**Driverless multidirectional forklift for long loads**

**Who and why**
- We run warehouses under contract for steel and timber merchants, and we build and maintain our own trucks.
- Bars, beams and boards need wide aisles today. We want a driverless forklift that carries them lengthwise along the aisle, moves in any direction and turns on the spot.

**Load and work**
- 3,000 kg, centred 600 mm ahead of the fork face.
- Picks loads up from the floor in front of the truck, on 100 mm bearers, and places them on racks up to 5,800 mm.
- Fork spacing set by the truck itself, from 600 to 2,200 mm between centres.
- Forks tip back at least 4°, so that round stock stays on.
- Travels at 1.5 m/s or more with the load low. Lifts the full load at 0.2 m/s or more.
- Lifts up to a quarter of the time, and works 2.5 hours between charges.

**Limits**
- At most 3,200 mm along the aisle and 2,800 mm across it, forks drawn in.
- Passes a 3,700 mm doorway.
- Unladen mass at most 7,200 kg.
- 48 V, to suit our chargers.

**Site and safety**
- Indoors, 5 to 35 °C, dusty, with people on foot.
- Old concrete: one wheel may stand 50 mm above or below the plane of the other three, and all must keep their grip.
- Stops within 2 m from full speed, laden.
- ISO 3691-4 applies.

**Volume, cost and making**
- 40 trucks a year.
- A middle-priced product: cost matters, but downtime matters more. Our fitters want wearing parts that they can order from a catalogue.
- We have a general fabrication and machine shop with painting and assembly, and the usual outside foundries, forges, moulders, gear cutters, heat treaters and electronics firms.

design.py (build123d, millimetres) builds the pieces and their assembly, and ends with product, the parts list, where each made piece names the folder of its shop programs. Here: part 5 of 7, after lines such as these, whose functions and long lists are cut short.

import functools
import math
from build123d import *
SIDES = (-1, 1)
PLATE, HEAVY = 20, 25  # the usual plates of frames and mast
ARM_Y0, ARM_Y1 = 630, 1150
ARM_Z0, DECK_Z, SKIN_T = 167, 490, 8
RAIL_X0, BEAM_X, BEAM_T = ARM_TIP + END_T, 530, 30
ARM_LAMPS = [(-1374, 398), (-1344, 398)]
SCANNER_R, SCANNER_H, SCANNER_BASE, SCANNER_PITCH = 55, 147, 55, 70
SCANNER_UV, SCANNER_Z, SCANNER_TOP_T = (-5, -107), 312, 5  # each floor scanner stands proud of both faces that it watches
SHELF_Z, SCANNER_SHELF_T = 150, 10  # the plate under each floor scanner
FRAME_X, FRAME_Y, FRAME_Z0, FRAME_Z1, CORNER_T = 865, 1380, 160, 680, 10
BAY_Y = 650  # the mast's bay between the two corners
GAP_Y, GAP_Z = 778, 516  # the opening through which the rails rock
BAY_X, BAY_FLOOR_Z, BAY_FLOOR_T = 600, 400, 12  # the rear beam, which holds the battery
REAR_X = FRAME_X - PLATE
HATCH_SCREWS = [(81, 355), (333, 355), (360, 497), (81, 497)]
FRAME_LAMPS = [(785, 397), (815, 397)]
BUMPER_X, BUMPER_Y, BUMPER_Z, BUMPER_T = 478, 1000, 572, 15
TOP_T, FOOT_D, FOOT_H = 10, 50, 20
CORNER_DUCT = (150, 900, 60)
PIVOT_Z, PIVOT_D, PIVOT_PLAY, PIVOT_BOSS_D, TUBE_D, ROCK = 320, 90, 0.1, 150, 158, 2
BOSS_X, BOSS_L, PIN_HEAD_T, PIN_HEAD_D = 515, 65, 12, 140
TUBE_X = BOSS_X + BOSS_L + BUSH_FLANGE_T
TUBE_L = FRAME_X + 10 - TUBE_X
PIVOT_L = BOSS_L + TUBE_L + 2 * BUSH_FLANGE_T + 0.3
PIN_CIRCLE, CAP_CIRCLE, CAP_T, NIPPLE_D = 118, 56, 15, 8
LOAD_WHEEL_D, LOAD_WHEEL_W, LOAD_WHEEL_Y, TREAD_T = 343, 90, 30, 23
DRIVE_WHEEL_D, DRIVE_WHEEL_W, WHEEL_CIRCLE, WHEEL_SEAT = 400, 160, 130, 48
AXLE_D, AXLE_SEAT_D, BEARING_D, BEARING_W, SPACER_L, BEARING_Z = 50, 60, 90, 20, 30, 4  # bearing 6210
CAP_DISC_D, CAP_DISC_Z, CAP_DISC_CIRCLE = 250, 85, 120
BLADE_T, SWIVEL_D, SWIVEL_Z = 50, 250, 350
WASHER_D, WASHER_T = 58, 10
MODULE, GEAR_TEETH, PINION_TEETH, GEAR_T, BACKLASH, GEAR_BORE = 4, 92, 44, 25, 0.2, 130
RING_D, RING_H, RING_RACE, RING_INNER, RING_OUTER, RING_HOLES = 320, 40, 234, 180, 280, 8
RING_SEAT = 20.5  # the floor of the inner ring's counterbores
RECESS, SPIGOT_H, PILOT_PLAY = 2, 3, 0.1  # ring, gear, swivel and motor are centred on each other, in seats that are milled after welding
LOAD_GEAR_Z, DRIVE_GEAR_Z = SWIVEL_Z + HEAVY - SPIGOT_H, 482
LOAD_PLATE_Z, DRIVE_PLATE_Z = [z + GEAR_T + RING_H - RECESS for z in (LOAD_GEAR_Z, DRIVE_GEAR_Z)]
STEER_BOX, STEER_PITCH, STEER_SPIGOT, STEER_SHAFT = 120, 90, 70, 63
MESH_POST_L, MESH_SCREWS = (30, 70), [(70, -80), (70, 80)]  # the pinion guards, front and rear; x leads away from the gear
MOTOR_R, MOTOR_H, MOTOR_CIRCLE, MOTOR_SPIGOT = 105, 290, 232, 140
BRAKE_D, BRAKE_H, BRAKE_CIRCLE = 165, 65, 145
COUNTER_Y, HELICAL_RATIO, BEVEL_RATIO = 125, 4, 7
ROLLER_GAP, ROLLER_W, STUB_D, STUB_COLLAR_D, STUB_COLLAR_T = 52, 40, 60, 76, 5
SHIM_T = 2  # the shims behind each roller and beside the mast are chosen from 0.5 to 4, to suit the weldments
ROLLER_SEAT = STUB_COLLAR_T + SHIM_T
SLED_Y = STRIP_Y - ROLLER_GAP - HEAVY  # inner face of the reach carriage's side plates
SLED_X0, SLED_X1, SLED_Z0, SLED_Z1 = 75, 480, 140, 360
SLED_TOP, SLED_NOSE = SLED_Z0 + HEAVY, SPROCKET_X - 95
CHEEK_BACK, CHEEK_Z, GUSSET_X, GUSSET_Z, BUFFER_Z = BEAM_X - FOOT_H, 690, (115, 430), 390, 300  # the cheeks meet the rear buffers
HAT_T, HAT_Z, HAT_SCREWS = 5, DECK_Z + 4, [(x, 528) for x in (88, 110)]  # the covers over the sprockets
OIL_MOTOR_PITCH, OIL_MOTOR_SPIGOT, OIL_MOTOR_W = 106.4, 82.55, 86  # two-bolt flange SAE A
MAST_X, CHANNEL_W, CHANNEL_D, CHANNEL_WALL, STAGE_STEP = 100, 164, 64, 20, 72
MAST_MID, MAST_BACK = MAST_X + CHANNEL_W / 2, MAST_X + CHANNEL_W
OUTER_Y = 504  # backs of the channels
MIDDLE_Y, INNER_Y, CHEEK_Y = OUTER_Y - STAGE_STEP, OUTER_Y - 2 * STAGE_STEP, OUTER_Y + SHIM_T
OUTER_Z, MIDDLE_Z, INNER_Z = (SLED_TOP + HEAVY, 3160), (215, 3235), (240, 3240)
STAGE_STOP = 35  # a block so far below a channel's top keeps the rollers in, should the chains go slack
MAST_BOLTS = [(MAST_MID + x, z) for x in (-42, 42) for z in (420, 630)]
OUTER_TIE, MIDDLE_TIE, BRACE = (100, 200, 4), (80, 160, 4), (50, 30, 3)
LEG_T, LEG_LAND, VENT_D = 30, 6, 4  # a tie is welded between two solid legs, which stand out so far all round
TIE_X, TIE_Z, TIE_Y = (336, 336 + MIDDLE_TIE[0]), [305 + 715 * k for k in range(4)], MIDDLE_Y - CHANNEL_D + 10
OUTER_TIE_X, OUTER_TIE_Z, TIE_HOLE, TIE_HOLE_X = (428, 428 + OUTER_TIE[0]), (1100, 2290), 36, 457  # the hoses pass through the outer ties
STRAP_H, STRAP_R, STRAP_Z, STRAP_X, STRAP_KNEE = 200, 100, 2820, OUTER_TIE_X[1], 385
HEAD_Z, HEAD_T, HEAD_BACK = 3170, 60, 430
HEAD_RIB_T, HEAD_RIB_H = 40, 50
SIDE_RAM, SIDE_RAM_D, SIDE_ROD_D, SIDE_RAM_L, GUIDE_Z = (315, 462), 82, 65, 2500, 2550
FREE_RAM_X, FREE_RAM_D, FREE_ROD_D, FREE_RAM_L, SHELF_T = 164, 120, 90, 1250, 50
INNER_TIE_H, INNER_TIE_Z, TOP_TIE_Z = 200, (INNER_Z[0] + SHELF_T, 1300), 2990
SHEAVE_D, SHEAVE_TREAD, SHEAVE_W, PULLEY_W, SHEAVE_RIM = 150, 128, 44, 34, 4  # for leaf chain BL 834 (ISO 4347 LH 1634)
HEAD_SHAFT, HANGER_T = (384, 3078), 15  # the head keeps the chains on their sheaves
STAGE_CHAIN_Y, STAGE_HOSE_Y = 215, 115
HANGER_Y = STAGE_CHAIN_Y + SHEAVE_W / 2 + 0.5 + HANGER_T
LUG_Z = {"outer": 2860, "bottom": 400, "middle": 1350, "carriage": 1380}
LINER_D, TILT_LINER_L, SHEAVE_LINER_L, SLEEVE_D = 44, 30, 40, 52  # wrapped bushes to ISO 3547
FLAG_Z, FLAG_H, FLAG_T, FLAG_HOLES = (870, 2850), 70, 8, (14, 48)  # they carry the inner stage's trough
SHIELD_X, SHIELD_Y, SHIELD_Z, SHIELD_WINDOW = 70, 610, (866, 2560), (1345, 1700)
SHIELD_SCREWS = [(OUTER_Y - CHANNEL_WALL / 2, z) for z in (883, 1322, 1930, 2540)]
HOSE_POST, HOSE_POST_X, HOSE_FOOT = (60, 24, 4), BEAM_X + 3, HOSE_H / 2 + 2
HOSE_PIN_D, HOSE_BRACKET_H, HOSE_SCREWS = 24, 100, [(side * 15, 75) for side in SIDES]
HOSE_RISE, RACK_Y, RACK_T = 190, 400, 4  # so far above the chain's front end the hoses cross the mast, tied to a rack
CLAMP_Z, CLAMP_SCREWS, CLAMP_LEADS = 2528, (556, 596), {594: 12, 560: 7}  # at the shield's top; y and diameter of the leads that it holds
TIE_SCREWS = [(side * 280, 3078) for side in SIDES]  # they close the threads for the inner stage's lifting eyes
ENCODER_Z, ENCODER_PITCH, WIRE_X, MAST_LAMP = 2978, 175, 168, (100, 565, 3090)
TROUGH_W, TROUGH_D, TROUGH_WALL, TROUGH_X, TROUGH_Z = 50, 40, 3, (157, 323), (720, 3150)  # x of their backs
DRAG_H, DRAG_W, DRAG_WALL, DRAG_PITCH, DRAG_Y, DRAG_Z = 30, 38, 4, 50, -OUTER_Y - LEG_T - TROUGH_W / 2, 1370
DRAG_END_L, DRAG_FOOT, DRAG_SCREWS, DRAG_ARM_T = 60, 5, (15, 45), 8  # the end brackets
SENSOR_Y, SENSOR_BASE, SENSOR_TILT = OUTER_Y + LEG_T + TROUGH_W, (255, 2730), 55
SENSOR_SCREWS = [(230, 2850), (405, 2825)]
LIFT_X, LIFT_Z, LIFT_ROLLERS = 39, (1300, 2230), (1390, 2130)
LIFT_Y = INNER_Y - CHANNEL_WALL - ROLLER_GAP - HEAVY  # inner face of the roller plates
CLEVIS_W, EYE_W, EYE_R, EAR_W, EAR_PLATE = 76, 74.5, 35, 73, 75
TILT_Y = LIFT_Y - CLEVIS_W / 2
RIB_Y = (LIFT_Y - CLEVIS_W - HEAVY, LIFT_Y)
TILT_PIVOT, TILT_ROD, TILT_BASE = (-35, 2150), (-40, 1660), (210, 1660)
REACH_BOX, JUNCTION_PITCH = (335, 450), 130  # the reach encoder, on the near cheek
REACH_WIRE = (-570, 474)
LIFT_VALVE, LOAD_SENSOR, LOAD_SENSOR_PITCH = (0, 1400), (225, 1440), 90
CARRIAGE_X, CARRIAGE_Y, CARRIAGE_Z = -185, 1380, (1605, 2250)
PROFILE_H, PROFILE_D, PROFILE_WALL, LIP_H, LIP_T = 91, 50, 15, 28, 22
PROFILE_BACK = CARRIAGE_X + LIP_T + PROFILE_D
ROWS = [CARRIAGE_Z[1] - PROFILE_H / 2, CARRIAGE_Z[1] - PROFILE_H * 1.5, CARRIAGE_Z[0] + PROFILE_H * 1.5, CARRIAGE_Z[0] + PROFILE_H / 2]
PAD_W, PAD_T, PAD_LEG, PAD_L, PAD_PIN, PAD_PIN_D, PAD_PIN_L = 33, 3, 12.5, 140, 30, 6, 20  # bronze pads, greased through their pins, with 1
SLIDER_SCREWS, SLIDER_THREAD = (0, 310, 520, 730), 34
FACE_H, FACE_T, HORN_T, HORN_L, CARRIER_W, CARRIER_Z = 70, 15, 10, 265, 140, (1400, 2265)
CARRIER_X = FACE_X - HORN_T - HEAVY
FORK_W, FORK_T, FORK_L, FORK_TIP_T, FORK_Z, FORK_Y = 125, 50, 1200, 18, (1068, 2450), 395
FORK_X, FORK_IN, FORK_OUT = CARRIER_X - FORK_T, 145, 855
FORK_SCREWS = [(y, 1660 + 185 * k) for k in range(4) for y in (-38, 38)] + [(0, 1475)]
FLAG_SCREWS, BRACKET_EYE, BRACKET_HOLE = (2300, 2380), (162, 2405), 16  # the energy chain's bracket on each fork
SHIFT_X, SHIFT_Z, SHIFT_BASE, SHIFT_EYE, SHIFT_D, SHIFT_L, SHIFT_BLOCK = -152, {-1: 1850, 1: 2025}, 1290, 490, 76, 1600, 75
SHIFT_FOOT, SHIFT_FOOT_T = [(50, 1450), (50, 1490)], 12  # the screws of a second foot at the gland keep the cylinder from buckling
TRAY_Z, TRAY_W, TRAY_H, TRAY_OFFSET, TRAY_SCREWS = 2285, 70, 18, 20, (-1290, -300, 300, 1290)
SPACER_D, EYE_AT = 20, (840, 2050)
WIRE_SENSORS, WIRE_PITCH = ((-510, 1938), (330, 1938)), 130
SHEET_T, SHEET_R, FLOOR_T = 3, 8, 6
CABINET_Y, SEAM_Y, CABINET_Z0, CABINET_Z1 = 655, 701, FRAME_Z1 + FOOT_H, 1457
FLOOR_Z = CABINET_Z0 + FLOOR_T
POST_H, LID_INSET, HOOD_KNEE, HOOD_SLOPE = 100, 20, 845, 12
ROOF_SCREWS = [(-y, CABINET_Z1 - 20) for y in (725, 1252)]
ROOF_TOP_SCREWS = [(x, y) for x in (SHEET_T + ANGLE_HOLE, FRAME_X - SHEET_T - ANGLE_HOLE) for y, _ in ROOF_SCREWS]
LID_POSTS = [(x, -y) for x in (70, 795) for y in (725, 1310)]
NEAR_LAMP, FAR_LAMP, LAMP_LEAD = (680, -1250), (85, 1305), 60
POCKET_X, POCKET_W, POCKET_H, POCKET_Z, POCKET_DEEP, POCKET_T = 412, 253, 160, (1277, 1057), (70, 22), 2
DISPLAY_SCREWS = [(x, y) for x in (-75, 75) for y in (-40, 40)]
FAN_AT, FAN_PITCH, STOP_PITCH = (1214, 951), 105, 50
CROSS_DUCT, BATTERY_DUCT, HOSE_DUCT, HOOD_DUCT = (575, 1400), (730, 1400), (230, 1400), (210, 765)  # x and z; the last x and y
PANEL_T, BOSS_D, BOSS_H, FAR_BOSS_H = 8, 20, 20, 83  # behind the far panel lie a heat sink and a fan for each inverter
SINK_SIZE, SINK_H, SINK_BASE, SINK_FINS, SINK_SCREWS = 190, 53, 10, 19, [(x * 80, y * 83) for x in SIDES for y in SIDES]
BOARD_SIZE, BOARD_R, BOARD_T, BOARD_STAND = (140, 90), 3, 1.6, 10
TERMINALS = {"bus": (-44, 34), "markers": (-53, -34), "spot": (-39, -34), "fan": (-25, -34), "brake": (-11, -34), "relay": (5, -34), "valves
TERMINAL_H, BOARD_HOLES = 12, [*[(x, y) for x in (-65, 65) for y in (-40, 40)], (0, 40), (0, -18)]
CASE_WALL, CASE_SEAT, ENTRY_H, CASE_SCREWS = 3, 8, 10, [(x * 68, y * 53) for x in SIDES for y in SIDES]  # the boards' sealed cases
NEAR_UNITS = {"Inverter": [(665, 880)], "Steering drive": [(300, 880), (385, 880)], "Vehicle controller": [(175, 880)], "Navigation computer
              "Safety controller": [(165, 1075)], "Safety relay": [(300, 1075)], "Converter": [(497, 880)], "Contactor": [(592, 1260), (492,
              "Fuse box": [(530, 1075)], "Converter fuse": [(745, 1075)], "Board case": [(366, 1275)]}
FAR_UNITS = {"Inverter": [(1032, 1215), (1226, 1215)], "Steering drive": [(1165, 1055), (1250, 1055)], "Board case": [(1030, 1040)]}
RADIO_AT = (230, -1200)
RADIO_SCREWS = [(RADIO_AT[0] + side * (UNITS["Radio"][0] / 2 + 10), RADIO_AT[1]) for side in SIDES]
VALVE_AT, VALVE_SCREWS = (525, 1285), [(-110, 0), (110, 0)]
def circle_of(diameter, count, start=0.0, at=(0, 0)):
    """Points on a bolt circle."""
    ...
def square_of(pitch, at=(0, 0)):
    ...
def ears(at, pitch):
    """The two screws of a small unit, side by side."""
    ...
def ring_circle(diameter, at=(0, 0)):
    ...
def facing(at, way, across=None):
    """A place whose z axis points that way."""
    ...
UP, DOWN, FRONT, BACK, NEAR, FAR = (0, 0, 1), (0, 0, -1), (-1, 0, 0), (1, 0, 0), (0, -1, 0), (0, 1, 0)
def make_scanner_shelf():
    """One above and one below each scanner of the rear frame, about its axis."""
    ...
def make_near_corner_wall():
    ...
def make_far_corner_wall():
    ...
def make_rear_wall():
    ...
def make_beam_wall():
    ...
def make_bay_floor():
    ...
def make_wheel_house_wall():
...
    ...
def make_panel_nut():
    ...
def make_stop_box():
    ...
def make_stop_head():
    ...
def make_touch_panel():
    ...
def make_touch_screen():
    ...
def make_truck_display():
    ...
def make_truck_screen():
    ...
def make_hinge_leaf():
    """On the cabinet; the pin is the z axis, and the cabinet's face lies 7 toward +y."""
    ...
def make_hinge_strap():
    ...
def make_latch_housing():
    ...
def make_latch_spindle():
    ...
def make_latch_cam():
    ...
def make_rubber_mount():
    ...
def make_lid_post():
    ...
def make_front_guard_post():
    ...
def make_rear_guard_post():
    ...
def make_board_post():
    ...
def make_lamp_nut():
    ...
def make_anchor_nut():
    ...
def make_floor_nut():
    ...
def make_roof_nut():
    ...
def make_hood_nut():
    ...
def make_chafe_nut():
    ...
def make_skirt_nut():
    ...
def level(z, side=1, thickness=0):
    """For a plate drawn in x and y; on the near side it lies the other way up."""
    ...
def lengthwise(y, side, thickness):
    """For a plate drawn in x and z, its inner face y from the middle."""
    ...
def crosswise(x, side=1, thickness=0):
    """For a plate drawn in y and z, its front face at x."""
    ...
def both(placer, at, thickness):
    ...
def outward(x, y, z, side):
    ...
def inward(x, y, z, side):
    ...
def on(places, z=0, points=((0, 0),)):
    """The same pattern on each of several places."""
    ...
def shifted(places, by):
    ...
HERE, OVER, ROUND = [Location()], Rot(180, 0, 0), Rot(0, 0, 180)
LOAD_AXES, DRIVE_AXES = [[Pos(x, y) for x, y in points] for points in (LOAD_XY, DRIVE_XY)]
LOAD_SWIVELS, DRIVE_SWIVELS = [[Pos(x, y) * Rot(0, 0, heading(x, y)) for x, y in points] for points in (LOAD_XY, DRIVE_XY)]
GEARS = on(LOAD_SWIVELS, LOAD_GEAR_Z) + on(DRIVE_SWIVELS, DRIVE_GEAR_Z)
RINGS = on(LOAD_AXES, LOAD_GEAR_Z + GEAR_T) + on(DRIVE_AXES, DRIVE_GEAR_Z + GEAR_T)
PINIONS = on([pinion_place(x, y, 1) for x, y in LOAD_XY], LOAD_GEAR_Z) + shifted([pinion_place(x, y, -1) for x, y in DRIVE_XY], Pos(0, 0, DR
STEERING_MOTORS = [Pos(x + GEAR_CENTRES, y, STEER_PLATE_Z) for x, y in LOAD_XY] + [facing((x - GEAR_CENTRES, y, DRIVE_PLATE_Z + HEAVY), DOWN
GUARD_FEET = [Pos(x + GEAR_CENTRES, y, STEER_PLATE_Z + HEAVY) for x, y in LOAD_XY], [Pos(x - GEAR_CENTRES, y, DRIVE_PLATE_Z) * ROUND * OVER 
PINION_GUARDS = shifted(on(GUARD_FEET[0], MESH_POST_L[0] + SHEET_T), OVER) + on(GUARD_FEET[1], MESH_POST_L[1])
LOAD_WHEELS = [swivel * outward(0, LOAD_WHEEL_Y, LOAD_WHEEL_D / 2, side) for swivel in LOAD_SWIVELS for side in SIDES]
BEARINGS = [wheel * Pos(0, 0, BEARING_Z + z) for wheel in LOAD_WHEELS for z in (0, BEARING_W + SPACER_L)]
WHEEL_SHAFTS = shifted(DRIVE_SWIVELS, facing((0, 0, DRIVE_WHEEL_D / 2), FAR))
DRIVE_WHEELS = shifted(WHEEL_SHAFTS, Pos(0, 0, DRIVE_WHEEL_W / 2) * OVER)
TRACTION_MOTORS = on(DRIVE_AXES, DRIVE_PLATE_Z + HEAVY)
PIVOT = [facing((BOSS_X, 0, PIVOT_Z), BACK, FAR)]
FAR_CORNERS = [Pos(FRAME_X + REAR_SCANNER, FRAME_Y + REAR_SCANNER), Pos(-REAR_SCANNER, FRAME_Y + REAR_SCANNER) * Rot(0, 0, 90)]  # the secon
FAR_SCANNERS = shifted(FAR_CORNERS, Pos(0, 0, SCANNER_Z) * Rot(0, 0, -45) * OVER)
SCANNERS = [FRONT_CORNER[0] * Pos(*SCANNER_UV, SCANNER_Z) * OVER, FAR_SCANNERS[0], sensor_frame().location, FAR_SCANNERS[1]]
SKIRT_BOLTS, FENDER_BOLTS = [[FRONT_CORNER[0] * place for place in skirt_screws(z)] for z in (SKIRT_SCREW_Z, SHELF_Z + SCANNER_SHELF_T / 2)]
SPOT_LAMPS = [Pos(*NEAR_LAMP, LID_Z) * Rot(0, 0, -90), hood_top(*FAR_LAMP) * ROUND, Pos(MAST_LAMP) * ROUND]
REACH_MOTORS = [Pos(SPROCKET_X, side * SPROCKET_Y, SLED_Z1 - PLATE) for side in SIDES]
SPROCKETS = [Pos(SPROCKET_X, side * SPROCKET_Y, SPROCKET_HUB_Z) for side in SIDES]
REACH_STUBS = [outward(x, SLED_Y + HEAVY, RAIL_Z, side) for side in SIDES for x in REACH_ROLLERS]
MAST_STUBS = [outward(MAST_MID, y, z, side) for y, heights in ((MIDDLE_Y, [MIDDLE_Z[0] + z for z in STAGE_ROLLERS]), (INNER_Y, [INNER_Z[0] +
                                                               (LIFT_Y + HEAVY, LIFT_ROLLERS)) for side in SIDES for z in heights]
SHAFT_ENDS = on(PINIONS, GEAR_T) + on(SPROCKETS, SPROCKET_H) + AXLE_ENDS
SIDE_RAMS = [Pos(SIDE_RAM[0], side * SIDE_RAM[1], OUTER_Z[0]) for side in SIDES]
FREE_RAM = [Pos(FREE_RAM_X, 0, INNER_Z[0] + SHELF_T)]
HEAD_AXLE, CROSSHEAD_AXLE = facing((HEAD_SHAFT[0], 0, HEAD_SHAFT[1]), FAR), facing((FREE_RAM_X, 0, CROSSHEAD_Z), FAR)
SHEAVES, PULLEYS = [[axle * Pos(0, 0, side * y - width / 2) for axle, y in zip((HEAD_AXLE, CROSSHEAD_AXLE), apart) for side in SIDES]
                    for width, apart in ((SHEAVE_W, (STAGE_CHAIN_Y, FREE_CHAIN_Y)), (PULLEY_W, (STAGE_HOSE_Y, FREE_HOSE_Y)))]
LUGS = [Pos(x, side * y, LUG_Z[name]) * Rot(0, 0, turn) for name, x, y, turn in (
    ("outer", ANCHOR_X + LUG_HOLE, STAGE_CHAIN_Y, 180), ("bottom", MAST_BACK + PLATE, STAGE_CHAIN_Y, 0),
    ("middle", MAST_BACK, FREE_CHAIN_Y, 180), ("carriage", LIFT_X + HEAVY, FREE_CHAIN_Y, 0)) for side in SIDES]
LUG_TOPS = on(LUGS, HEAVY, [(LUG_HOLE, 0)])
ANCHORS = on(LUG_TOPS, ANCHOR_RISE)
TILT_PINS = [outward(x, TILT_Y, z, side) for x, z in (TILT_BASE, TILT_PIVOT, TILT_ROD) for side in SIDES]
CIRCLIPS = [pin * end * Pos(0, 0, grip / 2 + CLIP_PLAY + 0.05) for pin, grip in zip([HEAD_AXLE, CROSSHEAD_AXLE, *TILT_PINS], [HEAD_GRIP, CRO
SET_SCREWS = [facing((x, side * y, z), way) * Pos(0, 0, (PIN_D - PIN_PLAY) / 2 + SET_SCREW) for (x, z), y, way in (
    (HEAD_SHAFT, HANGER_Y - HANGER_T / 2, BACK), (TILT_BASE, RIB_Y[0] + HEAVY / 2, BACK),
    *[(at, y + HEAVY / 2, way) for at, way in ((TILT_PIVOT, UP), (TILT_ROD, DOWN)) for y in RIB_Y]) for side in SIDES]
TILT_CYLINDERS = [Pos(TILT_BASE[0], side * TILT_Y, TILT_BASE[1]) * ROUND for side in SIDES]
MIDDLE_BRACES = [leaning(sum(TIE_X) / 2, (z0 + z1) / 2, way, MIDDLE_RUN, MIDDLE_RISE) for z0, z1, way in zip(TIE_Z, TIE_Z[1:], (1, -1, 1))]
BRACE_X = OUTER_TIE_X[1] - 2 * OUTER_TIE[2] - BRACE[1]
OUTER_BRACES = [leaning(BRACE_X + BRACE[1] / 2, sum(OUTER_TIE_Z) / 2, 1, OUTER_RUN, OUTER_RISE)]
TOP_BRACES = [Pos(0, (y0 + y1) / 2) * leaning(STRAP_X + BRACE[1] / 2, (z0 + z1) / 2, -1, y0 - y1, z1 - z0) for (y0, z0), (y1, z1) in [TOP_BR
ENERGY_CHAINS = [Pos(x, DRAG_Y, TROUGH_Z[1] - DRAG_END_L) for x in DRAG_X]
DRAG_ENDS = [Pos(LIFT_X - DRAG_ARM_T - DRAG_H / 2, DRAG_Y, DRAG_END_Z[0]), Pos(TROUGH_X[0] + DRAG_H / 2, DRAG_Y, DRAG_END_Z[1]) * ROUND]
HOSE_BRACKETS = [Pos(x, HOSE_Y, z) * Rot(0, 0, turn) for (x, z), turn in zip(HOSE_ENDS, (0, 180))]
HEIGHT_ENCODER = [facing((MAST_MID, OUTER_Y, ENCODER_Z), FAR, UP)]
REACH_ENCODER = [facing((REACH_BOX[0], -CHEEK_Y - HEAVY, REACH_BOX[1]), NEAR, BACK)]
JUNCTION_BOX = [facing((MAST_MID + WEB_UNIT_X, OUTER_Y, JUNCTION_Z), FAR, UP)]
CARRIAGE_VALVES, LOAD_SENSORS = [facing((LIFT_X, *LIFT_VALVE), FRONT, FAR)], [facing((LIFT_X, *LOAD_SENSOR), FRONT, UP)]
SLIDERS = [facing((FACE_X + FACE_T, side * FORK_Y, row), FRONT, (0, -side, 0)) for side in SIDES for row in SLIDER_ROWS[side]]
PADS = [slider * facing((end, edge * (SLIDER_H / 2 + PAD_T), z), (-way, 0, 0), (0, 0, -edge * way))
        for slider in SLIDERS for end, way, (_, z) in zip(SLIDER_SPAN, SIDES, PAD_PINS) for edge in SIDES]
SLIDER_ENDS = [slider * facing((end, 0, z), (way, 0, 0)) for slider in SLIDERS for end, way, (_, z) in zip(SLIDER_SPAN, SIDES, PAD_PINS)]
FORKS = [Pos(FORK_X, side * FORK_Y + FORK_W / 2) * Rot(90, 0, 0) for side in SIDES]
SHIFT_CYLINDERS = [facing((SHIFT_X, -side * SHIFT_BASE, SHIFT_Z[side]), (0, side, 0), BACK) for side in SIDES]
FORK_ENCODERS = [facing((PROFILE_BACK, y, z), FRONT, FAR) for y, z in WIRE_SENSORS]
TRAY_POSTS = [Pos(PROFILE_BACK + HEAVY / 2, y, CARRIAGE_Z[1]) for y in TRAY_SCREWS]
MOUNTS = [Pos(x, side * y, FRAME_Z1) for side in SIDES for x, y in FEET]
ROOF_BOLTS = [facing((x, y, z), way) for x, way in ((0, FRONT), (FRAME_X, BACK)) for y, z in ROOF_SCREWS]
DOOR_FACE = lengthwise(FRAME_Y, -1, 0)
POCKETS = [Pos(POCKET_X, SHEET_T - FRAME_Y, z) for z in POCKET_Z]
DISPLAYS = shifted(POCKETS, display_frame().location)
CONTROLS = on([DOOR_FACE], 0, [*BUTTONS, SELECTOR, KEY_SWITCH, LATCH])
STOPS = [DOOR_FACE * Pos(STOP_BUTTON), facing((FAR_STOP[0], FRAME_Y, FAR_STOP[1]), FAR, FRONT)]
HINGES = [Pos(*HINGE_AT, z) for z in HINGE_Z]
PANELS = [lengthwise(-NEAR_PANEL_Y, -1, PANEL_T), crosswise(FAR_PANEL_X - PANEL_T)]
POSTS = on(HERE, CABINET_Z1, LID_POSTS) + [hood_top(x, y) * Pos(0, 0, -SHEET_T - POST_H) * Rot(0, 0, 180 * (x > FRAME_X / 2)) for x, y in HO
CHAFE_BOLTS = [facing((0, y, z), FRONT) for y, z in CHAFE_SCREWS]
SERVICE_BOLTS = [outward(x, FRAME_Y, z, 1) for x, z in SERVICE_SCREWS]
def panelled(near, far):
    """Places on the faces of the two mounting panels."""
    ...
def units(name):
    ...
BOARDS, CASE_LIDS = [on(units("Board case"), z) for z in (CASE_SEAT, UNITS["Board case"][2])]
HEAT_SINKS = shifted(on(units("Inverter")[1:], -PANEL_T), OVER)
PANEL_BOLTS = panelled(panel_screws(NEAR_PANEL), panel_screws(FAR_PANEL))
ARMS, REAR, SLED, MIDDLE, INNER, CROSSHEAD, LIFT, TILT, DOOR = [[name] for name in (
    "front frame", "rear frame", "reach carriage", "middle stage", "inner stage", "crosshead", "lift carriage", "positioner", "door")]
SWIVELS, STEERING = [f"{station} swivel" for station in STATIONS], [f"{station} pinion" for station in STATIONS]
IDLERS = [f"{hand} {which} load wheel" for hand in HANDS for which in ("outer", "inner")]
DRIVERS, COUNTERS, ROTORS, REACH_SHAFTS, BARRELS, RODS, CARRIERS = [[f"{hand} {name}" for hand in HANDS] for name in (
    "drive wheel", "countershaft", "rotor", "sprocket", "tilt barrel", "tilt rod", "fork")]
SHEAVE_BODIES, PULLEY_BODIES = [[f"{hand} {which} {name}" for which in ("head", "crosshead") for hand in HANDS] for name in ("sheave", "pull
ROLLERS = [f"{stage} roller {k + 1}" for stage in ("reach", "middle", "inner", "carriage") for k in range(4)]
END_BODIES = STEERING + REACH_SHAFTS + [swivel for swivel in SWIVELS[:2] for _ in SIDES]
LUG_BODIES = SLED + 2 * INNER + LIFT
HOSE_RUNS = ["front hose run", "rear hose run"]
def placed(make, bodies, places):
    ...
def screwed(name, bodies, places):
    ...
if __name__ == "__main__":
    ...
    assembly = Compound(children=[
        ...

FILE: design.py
        *placed(make_skirt_nut, ARMS, shifted(on(SKIRT_BOLTS, -SHEET_T), OVER)),  # Skirt nut
        *screwed("Skirt screw", ARMS, on(SKIRT_BOLTS, SHEET_T)),  # Skirt screw
        *placed(make_scanner_shelf, REAR, [corner * Pos(0, 0, z) for corner in FAR_CORNERS for z in (SCANNER_Z, SHELF_Z)]),  # Scanner shelf
        *placed(make_scanner_housing, ARMS + REAR + SLED + REAR, SCANNERS),  # Scanner housing
        *placed(make_scanner_window, ARMS + REAR + SLED + REAR, [place * Rot(0, 0, turn) for place, turn in zip(SCANNERS, (135, -90, 30, -90))]),  # Scanner window
        *screwed("Scanner screw", ARMS + SLED, on(shifted(SCANNERS[::2], OVER), SCANNER_TOP_T, ears((0, 0), SCANNER_PITCH))),  # Scanner screw
        *screwed("Shelf screw", REAR, on(shifted(FAR_SCANNERS, OVER), SCANNER_SHELF_T, ears((0, 0), SCANNER_PITCH))),  # Shelf screw
        *placed(make_marker_lamp, ARMS + REAR, [outward(x, y, z, s) for y, lamps in ((ARM_Y1, ARM_LAMPS), (FRAME_Y, FRAME_LAMPS)) for s in SIDES for x, z in lamps]),  # Marker lamp

        *placed(make_rear_wall, REAR, [crosswise(REAR_X)]),  # Rear wall
        *placed(make_beam_wall, REAR, [crosswise(BAY_X)]),  # Beam wall
        *placed(make_bay_floor, REAR, [level(BAY_FLOOR_Z)]),  # Bay floor
        *placed(make_wheel_house_wall, REAR, both(lengthwise, GAP_Y, BAY_FLOOR_T)),  # Wheel house wall
        *placed(make_bay_wall, REAR, both(lengthwise, BAY_Y, CORNER_T)),  # Bay wall
        *placed(make_near_drive_plate, REAR, [level(DRIVE_PLATE_Z)]),  # Near drive plate
        *placed(make_far_drive_plate, REAR, [level(DRIVE_PLATE_Z)]),  # Far drive plate
        *placed(make_near_corner_wall, REAR, HERE),  # Near corner wall
        *placed(make_far_corner_wall, REAR, HERE),  # Far corner wall
        *placed(make_corner_top, REAR, both(level, FRAME_Z1 - TOP_T, TOP_T)),  # Corner top
        *placed(make_side_bumper, REAR, both(lengthwise, FRAME_Y, BUMPER_T)),  # Side bumper
        *placed(make_rear_bumper, REAR, both(crosswise, FRAME_X, BUMPER_T)),  # Rear bumper
        *placed(make_hatch, REAR, both(lengthwise, FRAME_Y, SHEET_T)),  # Hatch
        *screwed("Hatch screw", REAR, [outward(x, FRAME_Y + SHEET_T, z, s) for s in SIDES for x, z in HATCH_SCREWS]),  # Hatch screw
        *placed(make_pivot_tube, REAR, on(PIVOT, TUBE_X - BOSS_X)),  # Pivot tube
        *placed(make_pivot_bush, REAR, [facing((TUBE_X, 0, PIVOT_Z), BACK), facing((TUBE_X + TUBE_L, 0, PIVOT_Z), FRONT)]),  # Pivot bush
        *placed(make_grease_nipple, REAR + 4 * CARRIERS[:1] + 4 * CARRIERS[1:], [facing((TUBE_X + TUBE_L / 2, 0, PIVOT_Z - TUBE_D / 2), DOWN), *SLIDER_ENDS]),  # Grease nipple
        *placed(make_pivot_pin, ARMS, PIVOT),  # Pivot pin
        *placed(make_pivot_cap, ARMS, on(PIVOT, PIVOT_L)),  # Pivot cap
        *screwed("Pivot screw", ARMS, on(shifted(PIVOT, OVER), PIN_HEAD_T, circle_of(PIN_CIRCLE, 4, 45)) + on(PIVOT, PIVOT_L + CAP_T, circle_of(CAP_CIRCLE, 4, 45))),  # Pivot screw

        *placed(make_slewing_outer_ring, ARMS + REAR, RINGS),  # Slewing outer ring
        *screwed("Outer ring screw", ARMS + REAR, on(RINGS, RING_H + HEAVY - RECESS, ring_circle(RING_OUTER))),  # Outer ring screw
        *placed(make_slewing_inner_ring, SWIVELS, on(GEARS, GEAR_T)),  # Slewing inner ring
        *screwed("Inner ring screw", SWIVELS, on(GEARS, GEAR_T + RING_SEAT, ring_circle(RING_INNER))),  # Inner ring screw
        *placed(make_steering_gear, SWIVELS, GEARS),  # Steering gear
        *placed(make_steering_motor, ARMS + REAR, STEERING_MOTORS),  # Steering motor
        *screwed("Steering motor screw", ARMS + REAR, on(STEERING_MOTORS, HEAVY, square_of(STEER_PITCH))),  # Steering motor screw
        *placed(make_steering_shaft, STEERING, on(PINIONS, -STEER_SHAFT)),  # Steering shaft
        *placed(make_steering_pinion, STEERING, PINIONS),  # Steering pinion
        *placed(make_front_guard_post, ARMS, on(GUARD_FEET[0], 0, MESH_SCREWS)),  # Front guard post
        *placed(make_rear_guard_post, REAR, on(GUARD_FEET[1], 0, MESH_SCREWS)),  # Rear guard post
        *placed(make_pinion_guard, ARMS + REAR, PINION_GUARDS),  # Pinion guard
        *screwed("Pinion guard screw", ARMS + REAR, [p for feet, length in zip(GUARD_FEET, MESH_POST_L) for p in on(feet, length + SHEET_T, MESH_SCREWS)]),  # Pinion guard screw
        *placed(make_end_washer, END_BODIES, SHAFT_ENDS),  # End washer
        *screwed("End screw", END_BODIES, on(SHAFT_ENDS, WASHER_T)),  # End screw
        *placed(make_swivel_flange, SWIVELS[:2], on(LOAD_SWIVELS, SWIVEL_Z)),  # Swivel flange
        *placed(make_swivel_blade, SWIVELS[:2], shifted(LOAD_SWIVELS, Pos(0, BLADE_T / 2, LOAD_WHEEL_D / 2) * Rot(90, 0, 0))),  # Swivel blade
        *placed(make_wheel_axle, SWIVELS[:2], shifted(LOAD_SWIVELS, facing((0, 0, LOAD_WHEEL_D / 2), FAR))),  # Wheel axle
        *placed(make_angle_magnet, SWIVELS[:2], on(LOAD_AXES, LOAD_GEAR_Z + SPIGOT_H)),  # Angle magnet
        *placed(make_angle_sensor, ARMS, on(LOAD_AXES, LOAD_PLATE_Z)),  # Angle sensor
        *placed(make_bearing_inner_ring, SWIVELS[:2], BEARINGS),  # Bearing inner ring
        *placed(make_bearing_outer_ring, IDLERS, BEARINGS),  # Bearing outer ring
        *placed(make_bearing_spacer, SWIVELS[:2], on(LOAD_WHEELS, BEARING_Z + BEARING_W)),  # Bearing spacer
        *placed(make_load_wheel_centre, IDLERS, LOAD_WHEELS),  # Load wheel centre
        *placed(make_load_wheel_tyre, IDLERS, LOAD_WHEELS),  # Load wheel tyre
        *placed(make_wheel_disc, IDLERS, on(LOAD_WHEELS, CAP_DISC_Z)),  # Wheel disc
        *screwed("Disc screw", IDLERS, on(LOAD_WHEELS, CAP_DISC_Z + SHEET_T, circle_of(CAP_DISC_CIRCLE, 3))),  # Disc screw
        *placed(make_gearbox_housing, SWIVELS[2:], DRIVE_SWIVELS),  # Gearbox housing
        *placed(make_gearbox_input, ROTORS, DRIVE_AXES),  # Gearbox input
        *placed(make_gearbox_countershaft, COUNTERS, on(DRIVE_SWIVELS, 0, [(0, COUNTER_Y)])),  # Gearbox countershaft
        *placed(make_gearbox_wheel_shaft, DRIVERS, WHEEL_SHAFTS),  # Gearbox wheel shaft
        *placed(make_drive_wheel_centre, DRIVERS, DRIVE_WHEELS),  # Drive wheel centre
        *placed(make_drive_wheel_tyre, DRIVERS, DRIVE_WHEELS),  # Drive wheel tyre
        *screwed("Wheel bolt", DRIVERS, on(DRIVE_WHEELS, WHEEL_SEAT, circle_of(WHEEL_CIRCLE, 6))),  # Wheel bolt
        *placed(make_traction_stator, REAR, TRACTION_MOTORS),  # Traction stator
        *placed(make_traction_rotor, ROTORS, TRACTION_MOTORS),  # Traction rotor
        *screwed("Traction motor screw", REAR, on(TRACTION_MOTORS, 15, circle_of(MOTOR_CIRCLE, 4, 45))),  # Traction motor screw
        *placed(make_brake_body, REAR, on(TRACTION_MOTORS, MOTOR_H)),  # Brake body
        *placed(make_brake_disc, ROTORS, on(TRACTION_MOTORS, MOTOR_H)),  # Brake disc
        *screwed("Brake screw", REAR, on(TRACTION_MOTORS, MOTOR_H + BRAKE_H, circle_of(BRAKE_CIRCLE, 3))),  # Brake screw

        *placed(make_sled_base, SLED, [level(SLED_Z0)]),  # Sled base
        *placed(make_sled_side, SLED, both(lengthwise, SLED_Y, HEAVY)),  # Sled side
        *placed(make_reach_flag, SLED, [lengthwise(SLED_Y, 1, SHEET_T)]),  # Reach flag
        *placed(make_sled_cheek, SLED, both(lengthwise, CHEEK_Y, HEAVY)),  # Sled cheek
        *placed(make_sled_gusset, SLED, [crosswise(x, s, HEAVY) for s in SIDES for x in GUSSET_X]),  # Sled gusset
        *placed(make_sled_back, SLED, [crosswise(SLED_X1 - PLATE)]),  # Sled back
        *placed(make_reach_motor_plate, SLED, both(level, SLED_Z1 - PLATE, PLATE)),  # Reach motor plate
        *placed(make_reach_motor, SLED, REACH_MOTORS),  # Reach motor
        *placed(make_reach_shaft, REACH_SHAFTS, REACH_MOTORS),  # Reach shaft
        *screwed("Reach motor screw", SLED, on(shifted(REACH_MOTORS, OVER), 16, ears((0, 0), OIL_MOTOR_PITCH))),  # Reach motor screw
        *placed(make_reach_sprocket, REACH_SHAFTS, SPROCKETS),  # Reach sprocket
        *placed(make_near_sprocket_cover, SLED, HERE),  # Near sprocket cover
        *placed(make_far_sprocket_cover, SLED, HERE),  # Far sprocket cover
        *screwed("Sprocket cover screw", SLED, [outward(x, CHEEK_Y + HEAVY + HAT_T, z, s) for s in SIDES for x, z in HAT_SCREWS]),  # Sprocket cover screw
        *placed(make_junction_box, SLED, JUNCTION_BOX),  # Junction box
        *placed(make_reach_encoder, SLED, REACH_ENCODER),  # Reach encoder
        *screwed("Junction screw", SLED, on(JUNCTION_BOX + REACH_ENCODER, 4, ears((0, 0), JUNCTION_PITCH))),  # Junction screw
        *placed(make_reach_roller_stub, SLED, REACH_STUBS),  # Reach roller stub
        *placed(make_roller_stub, MIDDLE + INNER + LIFT, MAST_STUBS),  # Roller stub
        *placed(make_roller_shim, SLED + MIDDLE + INNER + LIFT, on(REACH_STUBS + MAST_STUBS, STUB_COLLAR_T)),  # Roller shim
        *placed(make_reach_roller_hub, SLED, on(REACH_STUBS, ROLLER_SEAT)),  # Reach roller hub
        *placed(make_reach_roller, ROLLERS[:4], on(REACH_STUBS, ROLLER_SEAT)),  # Reach roller
        *placed(make_mast_roller_hub, MIDDLE + INNER + LIFT, on(MAST_STUBS, ROLLER_SEAT)),  # Mast roller hub
        *placed(make_mast_roller, ROLLERS[4:], on(MAST_STUBS, ROLLER_SEAT)),  # Mast roller

        *placed(make_mast_foot, SLED, [level(SLED_TOP)]),  # Mast foot
        *placed(make_outer_channel, SLED, [Pos(MAST_MID, s * OUTER_Y, OUTER_Z[0]) * Rot(0, 0, 90 + 90 * s) for s in SIDES]),  # Outer channel
        *placed(make_mast_shim, SLED, both(lengthwise, OUTER_Y, SHIM_T)),  # Mast shim
        *screwed("Mast bolt", SLED, [outward(x, CHEEK_Y + HEAVY, z, s) for s in SIDES for x, z in MAST_BOLTS]),  # Mast bolt
        *placed(make_outer_tie_leg, SLED, [level(z) * place for z in OUTER_TIE_Z for place in both(lengthwise, OUTER_Y, LEG_T)]),  # Outer tie leg
        *placed(make_outer_tie, SLED, [facing((sum(OUTER_TIE_X) / 2, 0, z), NEAR, BACK) for z in OUTER_TIE_Z]),  # Outer tie
        *placed(make_tie_grommet, SLED, [facing((TIE_HOLE_X, s * STAGE_HOSE_Y, z + up * OUTER_TIE[1] / 2), (0, 0, up)) for z in OUTER_TIE_Z for up in SIDES for s in SIDES]),  # Tie grommet
        *placed(make_outer_brace, SLED, OUTER_BRACES),  # Outer brace
        *placed(make_hose_rack, SLED, [crosswise(BRACE_X - RACK_T)]),  # Hose rack
        *placed(make_mast_strap, SLED, [level(STRAP_Z)]),  # Mast strap
        *placed(make_top_brace, SLED, TOP_BRACES),  # Top brace
        *placed(make_anchor_bar, SLED, [level(LUG_Z["outer"])]),  # Anchor bar
        *placed(make_ram_guide, SLED, both(level, GUIDE_Z, 12)),  # Ram guide
        *placed(make_side_ram_barrel, SLED, SIDE_RAMS),  # Side ram barrel
        *placed(make_side_ram_plunger, MIDDLE, SIDE_RAMS),  # Side ram plunger
        *screwed("Ram foot screw", SLED, on(shifted(SIDE_RAMS, OVER), HEAVY)),  # Ram foot screw
        *screwed("Ram head screw", MIDDLE, on(SIDE_RAMS, HEAD_Z + HEAD_T - OUTER_Z[0])),  # Ram head screw
        *placed(make_middle_channel, MIDDLE, [Pos(MAST_MID, s * MIDDLE_Y, MIDDLE_Z[0]) * Rot(0, 0, 90 + 90 * s) for s in SIDES]),  # Middle channel
        *placed(make_middle_tie_leg, MIDDLE, [level(z) * place for z in TIE_Z for place in both(lengthwise, TIE_Y, LEG_T)]),  # Middle tie leg
        *placed(make_middle_tie, MIDDLE, [facing((sum(TIE_X) / 2, 0, z), NEAR, BACK) for z in TIE_Z]),  # Middle tie
        *placed(make_middle_brace, MIDDLE, MIDDLE_BRACES),  # Middle brace
        *placed(make_middle_head, MIDDLE, [level(HEAD_Z)]),  # Middle head
        *placed(make_head_rib, MIDDLE, [level(HEAD_Z + HEAD_T) * crosswise(HEAD_BACK - HEAD_RIB_T - 8)]),  # Head rib
        *placed(make_stage_stop, MIDDLE + INNER, [Pos(MAST_MID, s * y, top - STAGE_STOP) * Rot(0, 0, 90 + 90 * s) for y, (_, top) in ((MIDDLE_Y, MIDDLE_Z), (INNER_Y, INNER_Z)) for s in SIDES]),  # Stage stop
        *placed(make_sheave_hanger, MIDDLE, [Pos(HEAD_SHAFT[0], 0, HEAD_SHAFT[1]) * place for place in both(lengthwise, HANGER_Y - HANGER_T, HANGER_T)]),  # Sheave hanger
        *placed(make_head_shaft, MIDDLE, [HEAD_AXLE]),  # Head shaft
        *placed(make_short_sleeve, MIDDLE, [outward(HEAD_SHAFT[0], STAGE_HOSE_Y + (PULLEY_W + 1) / 2, HEAD_SHAFT[1], s) for s in SIDES]),  # Short sleeve
        *placed(make_long_sleeve, MIDDLE, on([HEAD_AXLE], (PULLEY_W + 1) / 2 - STAGE_HOSE_Y)),  # Long sleeve
        *placed(make_inner_channel, INNER, [Pos(MAST_MID, s * INNER_Y, INNER_Z[0]) * Rot(0, 0, 90 + 90 * s) for s in SIDES]),  # Inner channel
        *placed(make_inner_tie, INNER, [level(z) * crosswise(MAST_BACK) for z in INNER_TIE_Z]),  # Inner tie
        *placed(make_top_tie, INNER, [crosswise(MAST_BACK)]),  # Top tie
        *placed(make_ram_shelf, INNER, [level(INNER_Z[0])]),  # Ram shelf
        *placed(make_ram_collar, INNER, [level(INNER_TIE_Z[1] + 20)]),  # Ram collar
        *placed(make_free_ram_barrel, INNER, shifted(FREE_RAM, Rot(0, 0, 90))),  # Free ram barrel
        *placed(make_free_ram_plunger, CROSSHEAD, FREE_RAM),  # Free ram plunger
        *screwed("Free ram screw", INNER, on(shifted(FREE_RAM, OVER), SHELF_T)),  # Free ram screw
        *placed(make_crosshead_pin, CROSSHEAD, [CROSSHEAD_AXLE]),  # Crosshead pin
        *placed(make_chain_sheave, SHEAVE_BODIES, SHEAVES),  # Chain sheave
        *placed(make_sheave_liner, SHEAVE_BODIES, on(SHEAVES, (SHEAVE_W - SHEAVE_LINER_L) / 2)),  # Sheave liner
        *placed(make_hose_pulley, PULLEY_BODIES, PULLEYS),  # Hose pulley
        *placed(make_circlip, MIDDLE + CROSSHEAD + 2 * LIFT + 4 * TILT, CIRCLIPS),  # Circlip
        *screwed("Set screw", MIDDLE + LIFT + 4 * TILT, SET_SCREWS),  # Set screw
        *placed(make_anchor_lug, LUG_BODIES[1:], LUGS[2:]),  # Anchor lug
        *placed(make_chain_anchor, LUG_BODIES, ANCHORS),  # Chain anchor
        *placed(make_anchor_nut, 2 * LUG_BODIES, LUG_TOPS + on(shifted(LUG_TOPS, OVER), HEAVY)),  # Anchor nut
        *placed(make_flag_shim, INNER, [level(z) * crosswise(MAST_X - SHEET_T, -1, SHEET_T) for z in FLAG_Z]),  # Flag shim
        *placed(make_stage_flag, INNER, [level(z) for z in FLAG_Z]),  # Stage flag
        *screwed("Flag screw", INNER, [facing((MAST_X - SHEET_T - FLAG_T, y - INNER_Y, z), FRONT) for z in FLAG_Z for y in FLAG_HOLES]),  # Flag screw
        *placed(make_hose_shield, SLED, HERE),  # Hose shield
        *screwed("Shield screw", SLED, [facing((MAST_X - SHEET_T, y, z), FRONT) for y, z in SHIELD_SCREWS]),  # Shield screw
        *placed(make_hose_chain_bracket, SLED + ARMS, HOSE_BRACKETS),  # Hose chain bracket
        *placed(make_hose_chain_front_run, HOSE_RUNS[:1], HOSE_BRACKETS[:1]),  # Hose chain front run
        *placed(make_hose_chain_rear_run, HOSE_RUNS[1:], HOSE_BRACKETS[1:]),  # Hose chain rear run
        *screwed("Hose chain screw", SLED + ARMS, [place * facing((-HOSE_FOOT - t, y, z), FRONT) for place, t in zip(HOSE_BRACKETS, (SHEET_T, HOSE_POST[2])) for y, z in HOSE_SCREWS]),  # Hose chain screw
        *placed(make_cable_clamp, SLED, HERE),  # Cable clamp
        *screwed("Clamp screw", SLED, [facing((SHIELD_X, y, CLAMP_Z), FRONT) for y in CLAMP_SCREWS]),  # Clamp screw
        *screwed("Tie screw", INNER, [facing((MAST_BACK, y, z), FRONT) for y, z in TIE_SCREWS]),  # Tie screw

        *placed(make_height_encoder, SLED, HEIGHT_ENCODER),  # Height encoder
        *screwed("Wire screw", MIDDLE + ARMS, [outward(WIRE_X, OUTER_Y, HEAD_Z + HEAD_T / 2, 1), facing((BEAM_X, *REACH_WIRE), FRONT)]),  # Wire screw
        *placed(make_lamp_bracket, SLED, [level(MAST_LAMP[2] - SKIN_T)]),  # Lamp bracket
        *placed(make_chain_trough, INNER + SLED, [Pos(x, DRAG_Y, TROUGH_Z[0]) * Rot(0, 0, 90) for x in TROUGH_X]),  # Chain trough
        *placed(make_energy_chain, INNER + SLED, ENERGY_CHAINS),  # Energy chain
        *placed(make_energy_chain_end, LIFT + INNER, DRAG_ENDS),  # Energy chain end
        *screwed("Energy chain screw", INNER + SLED + LIFT + INNER, [place * facing((DRAG_H / 2 - DRAG_FOOT, 0, z), FRONT) for place in ENERGY_CHAINS + DRAG_ENDS for z in DRAG_SCREWS]),  # Energy chain screw
        *placed(make_sensor_arm, SLED, [lengthwise(SENSOR_Y, -1, FLOOR_T)]),  # Sensor arm
        *placed(make_sensor_cradle, SLED, SCANNERS[2:3]),  # Sensor cradle
        *screwed("Cradle screw", SLED, [outward(x, SENSOR_Y + FLOOR_T + SCANNER_TOP_T, z, -1) for x, z in SENSOR_SCREWS]),  # Cradle screw

        *placed(make_roller_plate, LIFT, both(lengthwise, LIFT_Y, HEAVY)),  # Roller plate
        *placed(make_chain_arm, LIFT, [crosswise(LIFT_X - DRAG_ARM_T)]),  # Chain arm
        *placed(make_upper_yoke, LIFT, [crosswise(LIFT_X)]),  # Upper yoke
        *placed(make_lower_yoke, LIFT, [crosswise(LIFT_X)]),  # Lower yoke
        *placed(make_tilt_ear, LIFT, both(lengthwise, TILT_Y - EAR_W / 2, EAR_W)),  # Tilt ear
        *placed(make_tilt_liner, LIFT, [f(TILT_PIVOT[0], TILT_Y + y, TILT_PIVOT[1], s) for s in SIDES for f, y in ((outward, -EAR_W / 2), (inward, EAR_W / 2))]),  # Tilt liner
        *placed(make_cylinder_lug, LIFT, both(lengthwise, RIB_Y[0], HEAVY)),  # Cylinder lug
        *placed(make_tilt_barrel, BARRELS, TILT_CYLINDERS),  # Tilt barrel
        *placed(make_tilt_rod, RODS, TILT_CYLINDERS),  # Tilt rod
        *placed(make_tilt_pin, LIFT + 2 * TILT, TILT_PINS),  # Tilt pin
        *placed(make_carriage_valve_block, LIFT, CARRIAGE_VALVES),  # Carriage valve block
        *screwed("Carriage valve screw", LIFT, on(CARRIAGE_VALVES, 6, VALVE_SCREWS)),  # Carriage valve screw
        *placed(make_load_sensor, LIFT, LOAD_SENSORS),  # Load sensor

        *placed(make_centre_plate, TILT, [crosswise(PROFILE_BACK)]),  # Centre plate
        *placed(make_end_upright, TILT, both(crosswise, PROFILE_BACK, HEAVY)),  # End upright
        *placed(make_tilt_rib, TILT, [lengthwise(y, s, HEAVY) for s in SIDES for y in RIB_Y]),  # Tilt rib
        *placed(make_slide_channel, TILT, [facing((PROFILE_BACK, -CARRIAGE_Y, row), FAR, DOWN) for row in ROWS]),  # Slide channel
        *placed(make_lashing_eye, TILT, [facing((PROFILE_BACK + 16, *EYE_AT), NEAR, BACK)]),  # Lashing eye
        *placed(make_slide_lip, TILT, [facing((CARRIAGE_X + LIP_T / 2, -s * CARRIAGE_Y, row + s * (PROFILE_H - LIP_H) / 2), (0, s, 0), (0, 0, -s)) for row in ROWS for s in SIDES]),  # Slide lip
        *placed(make_fork_encoder, TILT, FORK_ENCODERS),  # Fork encoder
        *screwed("Sensor screw", SLED + LIFT + 2 * TILT, [p for box, pitch in ((HEIGHT_ENCODER, ENCODER_PITCH), (LOAD_SENSORS, LOAD_SENSOR_PITCH), (FORK_ENCODERS, WIRE_PITCH)) for p in on(box, 4, ears((0, 0), pitch))]),  # Sensor screw
        *placed(make_tray_spacer, TILT, TRAY_POSTS),  # Tray spacer
        *placed(make_chain_tray, TILT, [facing((PROFILE_BACK + HEAVY / 2 - TRAY_OFFSET, -CARRIAGE_Y, TRAY_Z), FAR, FRONT)]),  # Chain tray
        *screwed("Tray screw", TILT, on(TRAY_POSTS, TRAY_Z + SHEET_T - CARRIAGE_Z[1])),  # Tray screw
        *placed(make_shift_barrel, TILT, SHIFT_CYLINDERS),  # Shift barrel
        *screwed("Cylinder screw", TILT, [facing((PROFILE_BACK - SHIFT_BLOCK, -s * SHIFT_BASE, SHIFT_Z[s]), FRONT) for s in SIDES]),  # Cylinder screw
        *screwed("Cylinder foot screw", TILT, [place * facing((PROFILE_BACK - SHIFT_X - SHIFT_FOOT_T, *at), FRONT) for place in SHIFT_CYLINDERS for at in SHIFT_FOOT]),  # Cylinder foot screw
        *placed(make_shift_rod, CARRIERS, SHIFT_CYLINDERS),  # Shift rod
        *screwed("Rod screw", CARRIERS, [facing((CARRIER_X, s * SHIFT_EYE, SHIFT_Z[s]), FRONT) for s in SIDES]),  # Rod screw
        *placed(make_slider, CARRIERS, SLIDERS),  # Slider
        *placed(make_slide_pad, CARRIERS, PADS),  # Slide pad
        *placed(make_pad_pin, CARRIERS, shifted(PADS, facing((0, 0.7, PAD_PIN), NEAR))),  # Pad pin
        *placed(make_face_bar, CARRIERS, SLIDERS),  # Face bar
        *screwed("Slider screw", CARRIERS, on(SLIDERS, FACE_T, [(x, 0) for x in SLIDER_SCREWS])),  # Slider screw
        *placed(make_horn, CARRIERS, on(SLIDERS, FACE_T)),  # Horn
        *placed(make_near_carrier, CARRIERS[:1], [Pos(0, -FORK_Y) * crosswise(CARRIER_X)]),  # Near carrier
        *placed(make_far_carrier, CARRIERS[1:], [Pos(0, FORK_Y) * crosswise(CARRIER_X)]),  # Far carrier
        *placed(make_fork, CARRIERS, FORKS),  # Fork
        *screwed("Fork screw", CARRIERS, [facing((FORK_X, s * FORK_Y + y, z), FRONT) for s in SIDES for y, z in FORK_SCREWS]),  # Fork screw
        *placed(make_fork_sensor, CARRIERS, [Pos(FORK_X + FORK_T / 2, s * FORK_Y, FORK_Z[1]) for s in SIDES]),  # Fork sensor
        *placed(make_chain_bracket, CARRIERS, on(FORKS, FORK_W)),  # Chain bracket
        *placed(make_bracket_grommet, CARRIERS, on(FORKS, FORK_W + SHEET_T, [BRACKET_EYE])),  # Bracket grommet
        *screwed("Bracket screw", CARRIERS, on(FORKS, FORK_W + SHEET_T, [(FORK_T / 2, z) for z in FLAG_SCREWS])),  # Bracket screw

        *placed(make_rubber_mount, 8 * REAR + 2 * ARMS, MOUNTS + [facing((BEAM_X, s * (CHEEK_Y + HEAVY / 2), BUFFER_Z), FRONT) for s in SIDES]),  # Rubber mount
        *screwed("Mount screw", REAR, on(MOUNTS, FOOT_H + FLOOR_T)),  # Mount screw
        *placed(make_cabinet_floor, REAR, [level(CABINET_Z0, -1, FLOOR_T)]),  # Cabinet floor
        *placed(make_cabinet_side, REAR, HERE),  # Cabinet side
        *placed(make_chafe_nut, REAR, shifted(on(CHAFE_BOLTS, -SHEET_T), OVER)),  # Chafe nut
        *placed(make_chafe_plate, REAR, [crosswise(-SHEET_T)]),  # Chafe plate
        *screwed("Chafe screw", REAR, on(CHAFE_BOLTS, SHEET_T)),  # Chafe screw
        *placed(make_cabinet_front, REAR, HERE),  # Cabinet front
        *placed(make_cabinet_back, REAR, HERE),  # Cabinet back
        *placed(make_cabinet_roof, REAR, [level(CABINET_Z1 - SHEET_T)]),  # Cabinet roof
        *placed(make_roof_angle, REAR, [facing((x, y, CABINET_Z1 - SHEET_T), (0, way, 0), (way, 0, 0)) for x, way in ((SHEET_T, 1), (FRAME_X - SHEET_T, -1)) for y, _ in ROOF_SCREWS]),  # Roof angle
        *placed(make_roof_nut, REAR, shifted(on(HERE, CABINET_Z1 - SHEET_T, LID_POSTS + RADIO_SCREWS), OVER)),  # Roof nut
        *screwed("Roof screw", REAR, ROOF_BOLTS + on(HERE, CABINET_Z1, ROOF_TOP_SCREWS)),  # Roof screw
        *placed(make_radio, REAR, [Pos(*RADIO_AT, CABINET_Z1)]),  # Radio
        *screwed("Radio screw", REAR, on(HERE, CABINET_Z1 + 4, RADIO_SCREWS)),  # Radio screw
        *placed(make_lid_post, REAR, POSTS),  # Lid post
        *placed(make_cabinet_lid, REAR, HERE),  # Cabinet lid
        *screwed("Lid screw", REAR, on(POSTS, POST_H + SHEET_T)),  # Lid screw
        *placed(make_spot_lamp, 2 * REAR + SLED, SPOT_LAMPS),  # Spot lamp
        *placed(make_lamp_grommet, REAR, on(SPOT_LAMPS[:2], 0, [(-LAMP_LEAD, 0)])),  # Lamp grommet
        *placed(make_spot_lens, 2 * REAR + SLED, SPOT_LAMPS),  # Spot lens
        *placed(make_lamp_nut, 2 * REAR + SLED, [lamp * OVER * Pos(0, 0, t) for lamp, t in zip(SPOT_LAMPS, (SHEET_T, SHEET_T, SKIN_T))]),  # Lamp nut
        *placed(make_hinge_leaf, REAR, HINGES),  # Hinge leaf
        *placed(make_hinge_strap, DOOR, HINGES),  # Hinge strap
        *placed(make_door, DOOR, on([DOOR_FACE], -SHEET_T)),  # Door
        *placed(make_display_pocket, DOOR, POCKETS),  # Display pocket
        *placed(make_pocket_cheek, DOOR, [pocket * crosswise(x) for pocket in POCKETS for x in (-POCKET_T, POCKET_W)]),  # Pocket cheek
        *placed(make_touch_panel, DOOR, DISPLAYS[:1]),  # Touch panel
        *placed(make_touch_screen, DOOR, DISPLAYS[:1]),  # Touch screen
        *placed(make_truck_display, DOOR, DISPLAYS[1:]),  # Truck display
        *placed(make_truck_screen, DOOR, DISPLAYS[1:]),  # Truck screen
        *screwed("Display screw", DOOR, on(shifted(DISPLAYS, OVER), POCKET_T, DISPLAY_SCREWS)),  # Display screw
        *placed(make_push_button, DOOR, CONTROLS[:5]),  # Push button
        *placed(make_selector, DOOR, CONTROLS[5:6]),  # Selector
        *placed(make_key_switch, DOOR, CONTROLS[6:7]),  # Key switch
        *placed(make_latch_housing, DOOR, CONTROLS[7:]),  # Latch housing
        *placed(make_panel_nut, DOOR, on(shifted(CONTROLS, OVER), SHEET_T)),  # Panel nut
        *placed(make_latch_spindle, ["latch"], CONTROLS[7:]),  # Latch spindle
        *placed(make_latch_cam, ["latch"], CONTROLS[7:]),  # Latch cam
        *screwed("Cam screw", ["latch"], on(shifted(CONTROLS[7:], OVER), 16.1)),  # Cam screw
        *placed(make_stop_box, DOOR + REAR, STOPS),  # Stop box
        *placed(make_stop_head, DOOR + REAR, STOPS),  # Stop head
        *screwed("Stop screw", DOOR + REAR, on(shifted(STOPS, OVER), SHEET_T, ears((0, 0), STOP_PITCH))),  # Stop screw
        *placed(make_panel_boss, REAR, on(PANEL_BOLTS[:4], -PANEL_T - BOSS_H)),  # Panel boss
        *placed(make_inverter_boss, REAR, on(PANEL_BOLTS[4:], -PANEL_T - FAR_BOSS_H)),  # Inverter boss
        *placed(make_control_panel, REAR, PANELS[:1]),  # Control panel
        *placed(make_inverter_panel, REAR, PANELS[1:]),  # Inverter panel
        *screwed("Panel screw", REAR, PANEL_BOLTS),  # Panel screw
        *placed(make_inverter, REAR, units("Inverter")),  # Inverter
        *placed(make_heat_sink, REAR, HEAT_SINKS),  # Heat sink
        *screwed("Heat sink screw", REAR, on(units("Inverter")[1:], 0, SINK_SCREWS)),  # Heat sink screw
        *placed(make_steering_drive, REAR, units("Steering drive")),  # Steering drive
        *placed(make_vehicle_controller, REAR, units("Vehicle controller")),  # Vehicle controller
        *placed(make_navigation_computer, REAR, units("Navigation computer")),  # Navigation computer
        *placed(make_safety_controller, REAR, units("Safety controller")),  # Safety controller
        *placed(make_converter, REAR, units("Converter")),  # Converter
        *placed(make_contactor, REAR, units("Contactor")),  # Contactor
        *placed(make_main_fuse, REAR, units("Main fuse")),  # Main fuse
        *placed(make_fuse_box, REAR, units("Fuse box")),  # Fuse box
        *placed(make_safety_relay, REAR, units("Safety relay")),  # Safety relay
        *placed(make_converter_fuse, REAR, units("Converter fuse")),  # Converter fuse
        *placed(make_board_case, REAR, units("Board case")),  # Board case
        *screwed("Unit screw", REAR, on(panelled(unit_screws(NEAR_UNITS), unit_screws(FAR_UNITS)), 4)),  # Unit screw
        *placed(make_board_post, REAR, on(BOARDS, 0, BOARD_HOLES)),  # Board post
        *placed(make_output_board, REAR, on(BOARDS, BOARD_STAND)),  # Output board
        *screwed("Board screw", REAR, on(BOARDS, BOARD_STAND + BOARD_T, BOARD_HOLES)),  # Board screw
        *placed(make_case_lid, REAR, CASE_LIDS),  # Case lid
        *screwed("Case screw", REAR, on(CASE_LIDS, CASE_WALL, CASE_SCREWS)),  # Case screw
        *placed(make_blind_plug, REAR, on(CASE_LIDS[:1], ENTRY_H, [TERMINALS["valves"]])),  # Blind plug

        *placed(make_hood_floor, REAR, [level(CABINET_Z0)]),  # Hood floor
        *placed(make_floor_nut, REAR, shifted(on(HERE, CABINET_Z0, FLOOR_NUTS), OVER)),  # Floor nut
        *placed(make_hood_side, REAR, HERE),  # Hood side
        *placed(make_duct_grommet, REAR, [inward(x, CABINET_Y, z, s) for s, other in zip(SIDES, (BATTERY_DUCT, HOSE_DUCT)) for x, z in (CROSS_DUCT, other)]),  # Duct grommet
        *placed(make_floor_grommet, REAR, on(HERE, FLOOR_Z, [(CORNER_DUCT[0], -CORNER_DUCT[1]), HOOD_DUCT])),  # Floor grommet
        *placed(make_cable_bridge, REAR, [outward(CROSS_DUCT[0], 0, CROSS_DUCT[1], 1)]),  # Cable bridge
        *placed(make_hood_shell, REAR, HERE),  # Hood shell
        *placed(make_hood_nut, REAR, shifted(on(SERVICE_BOLTS, -SHEET_T), OVER)),  # Hood nut
        *placed(make_service_cover, REAR, [lengthwise(FRAME_Y, 1, SHEET_T)]),  # Service cover
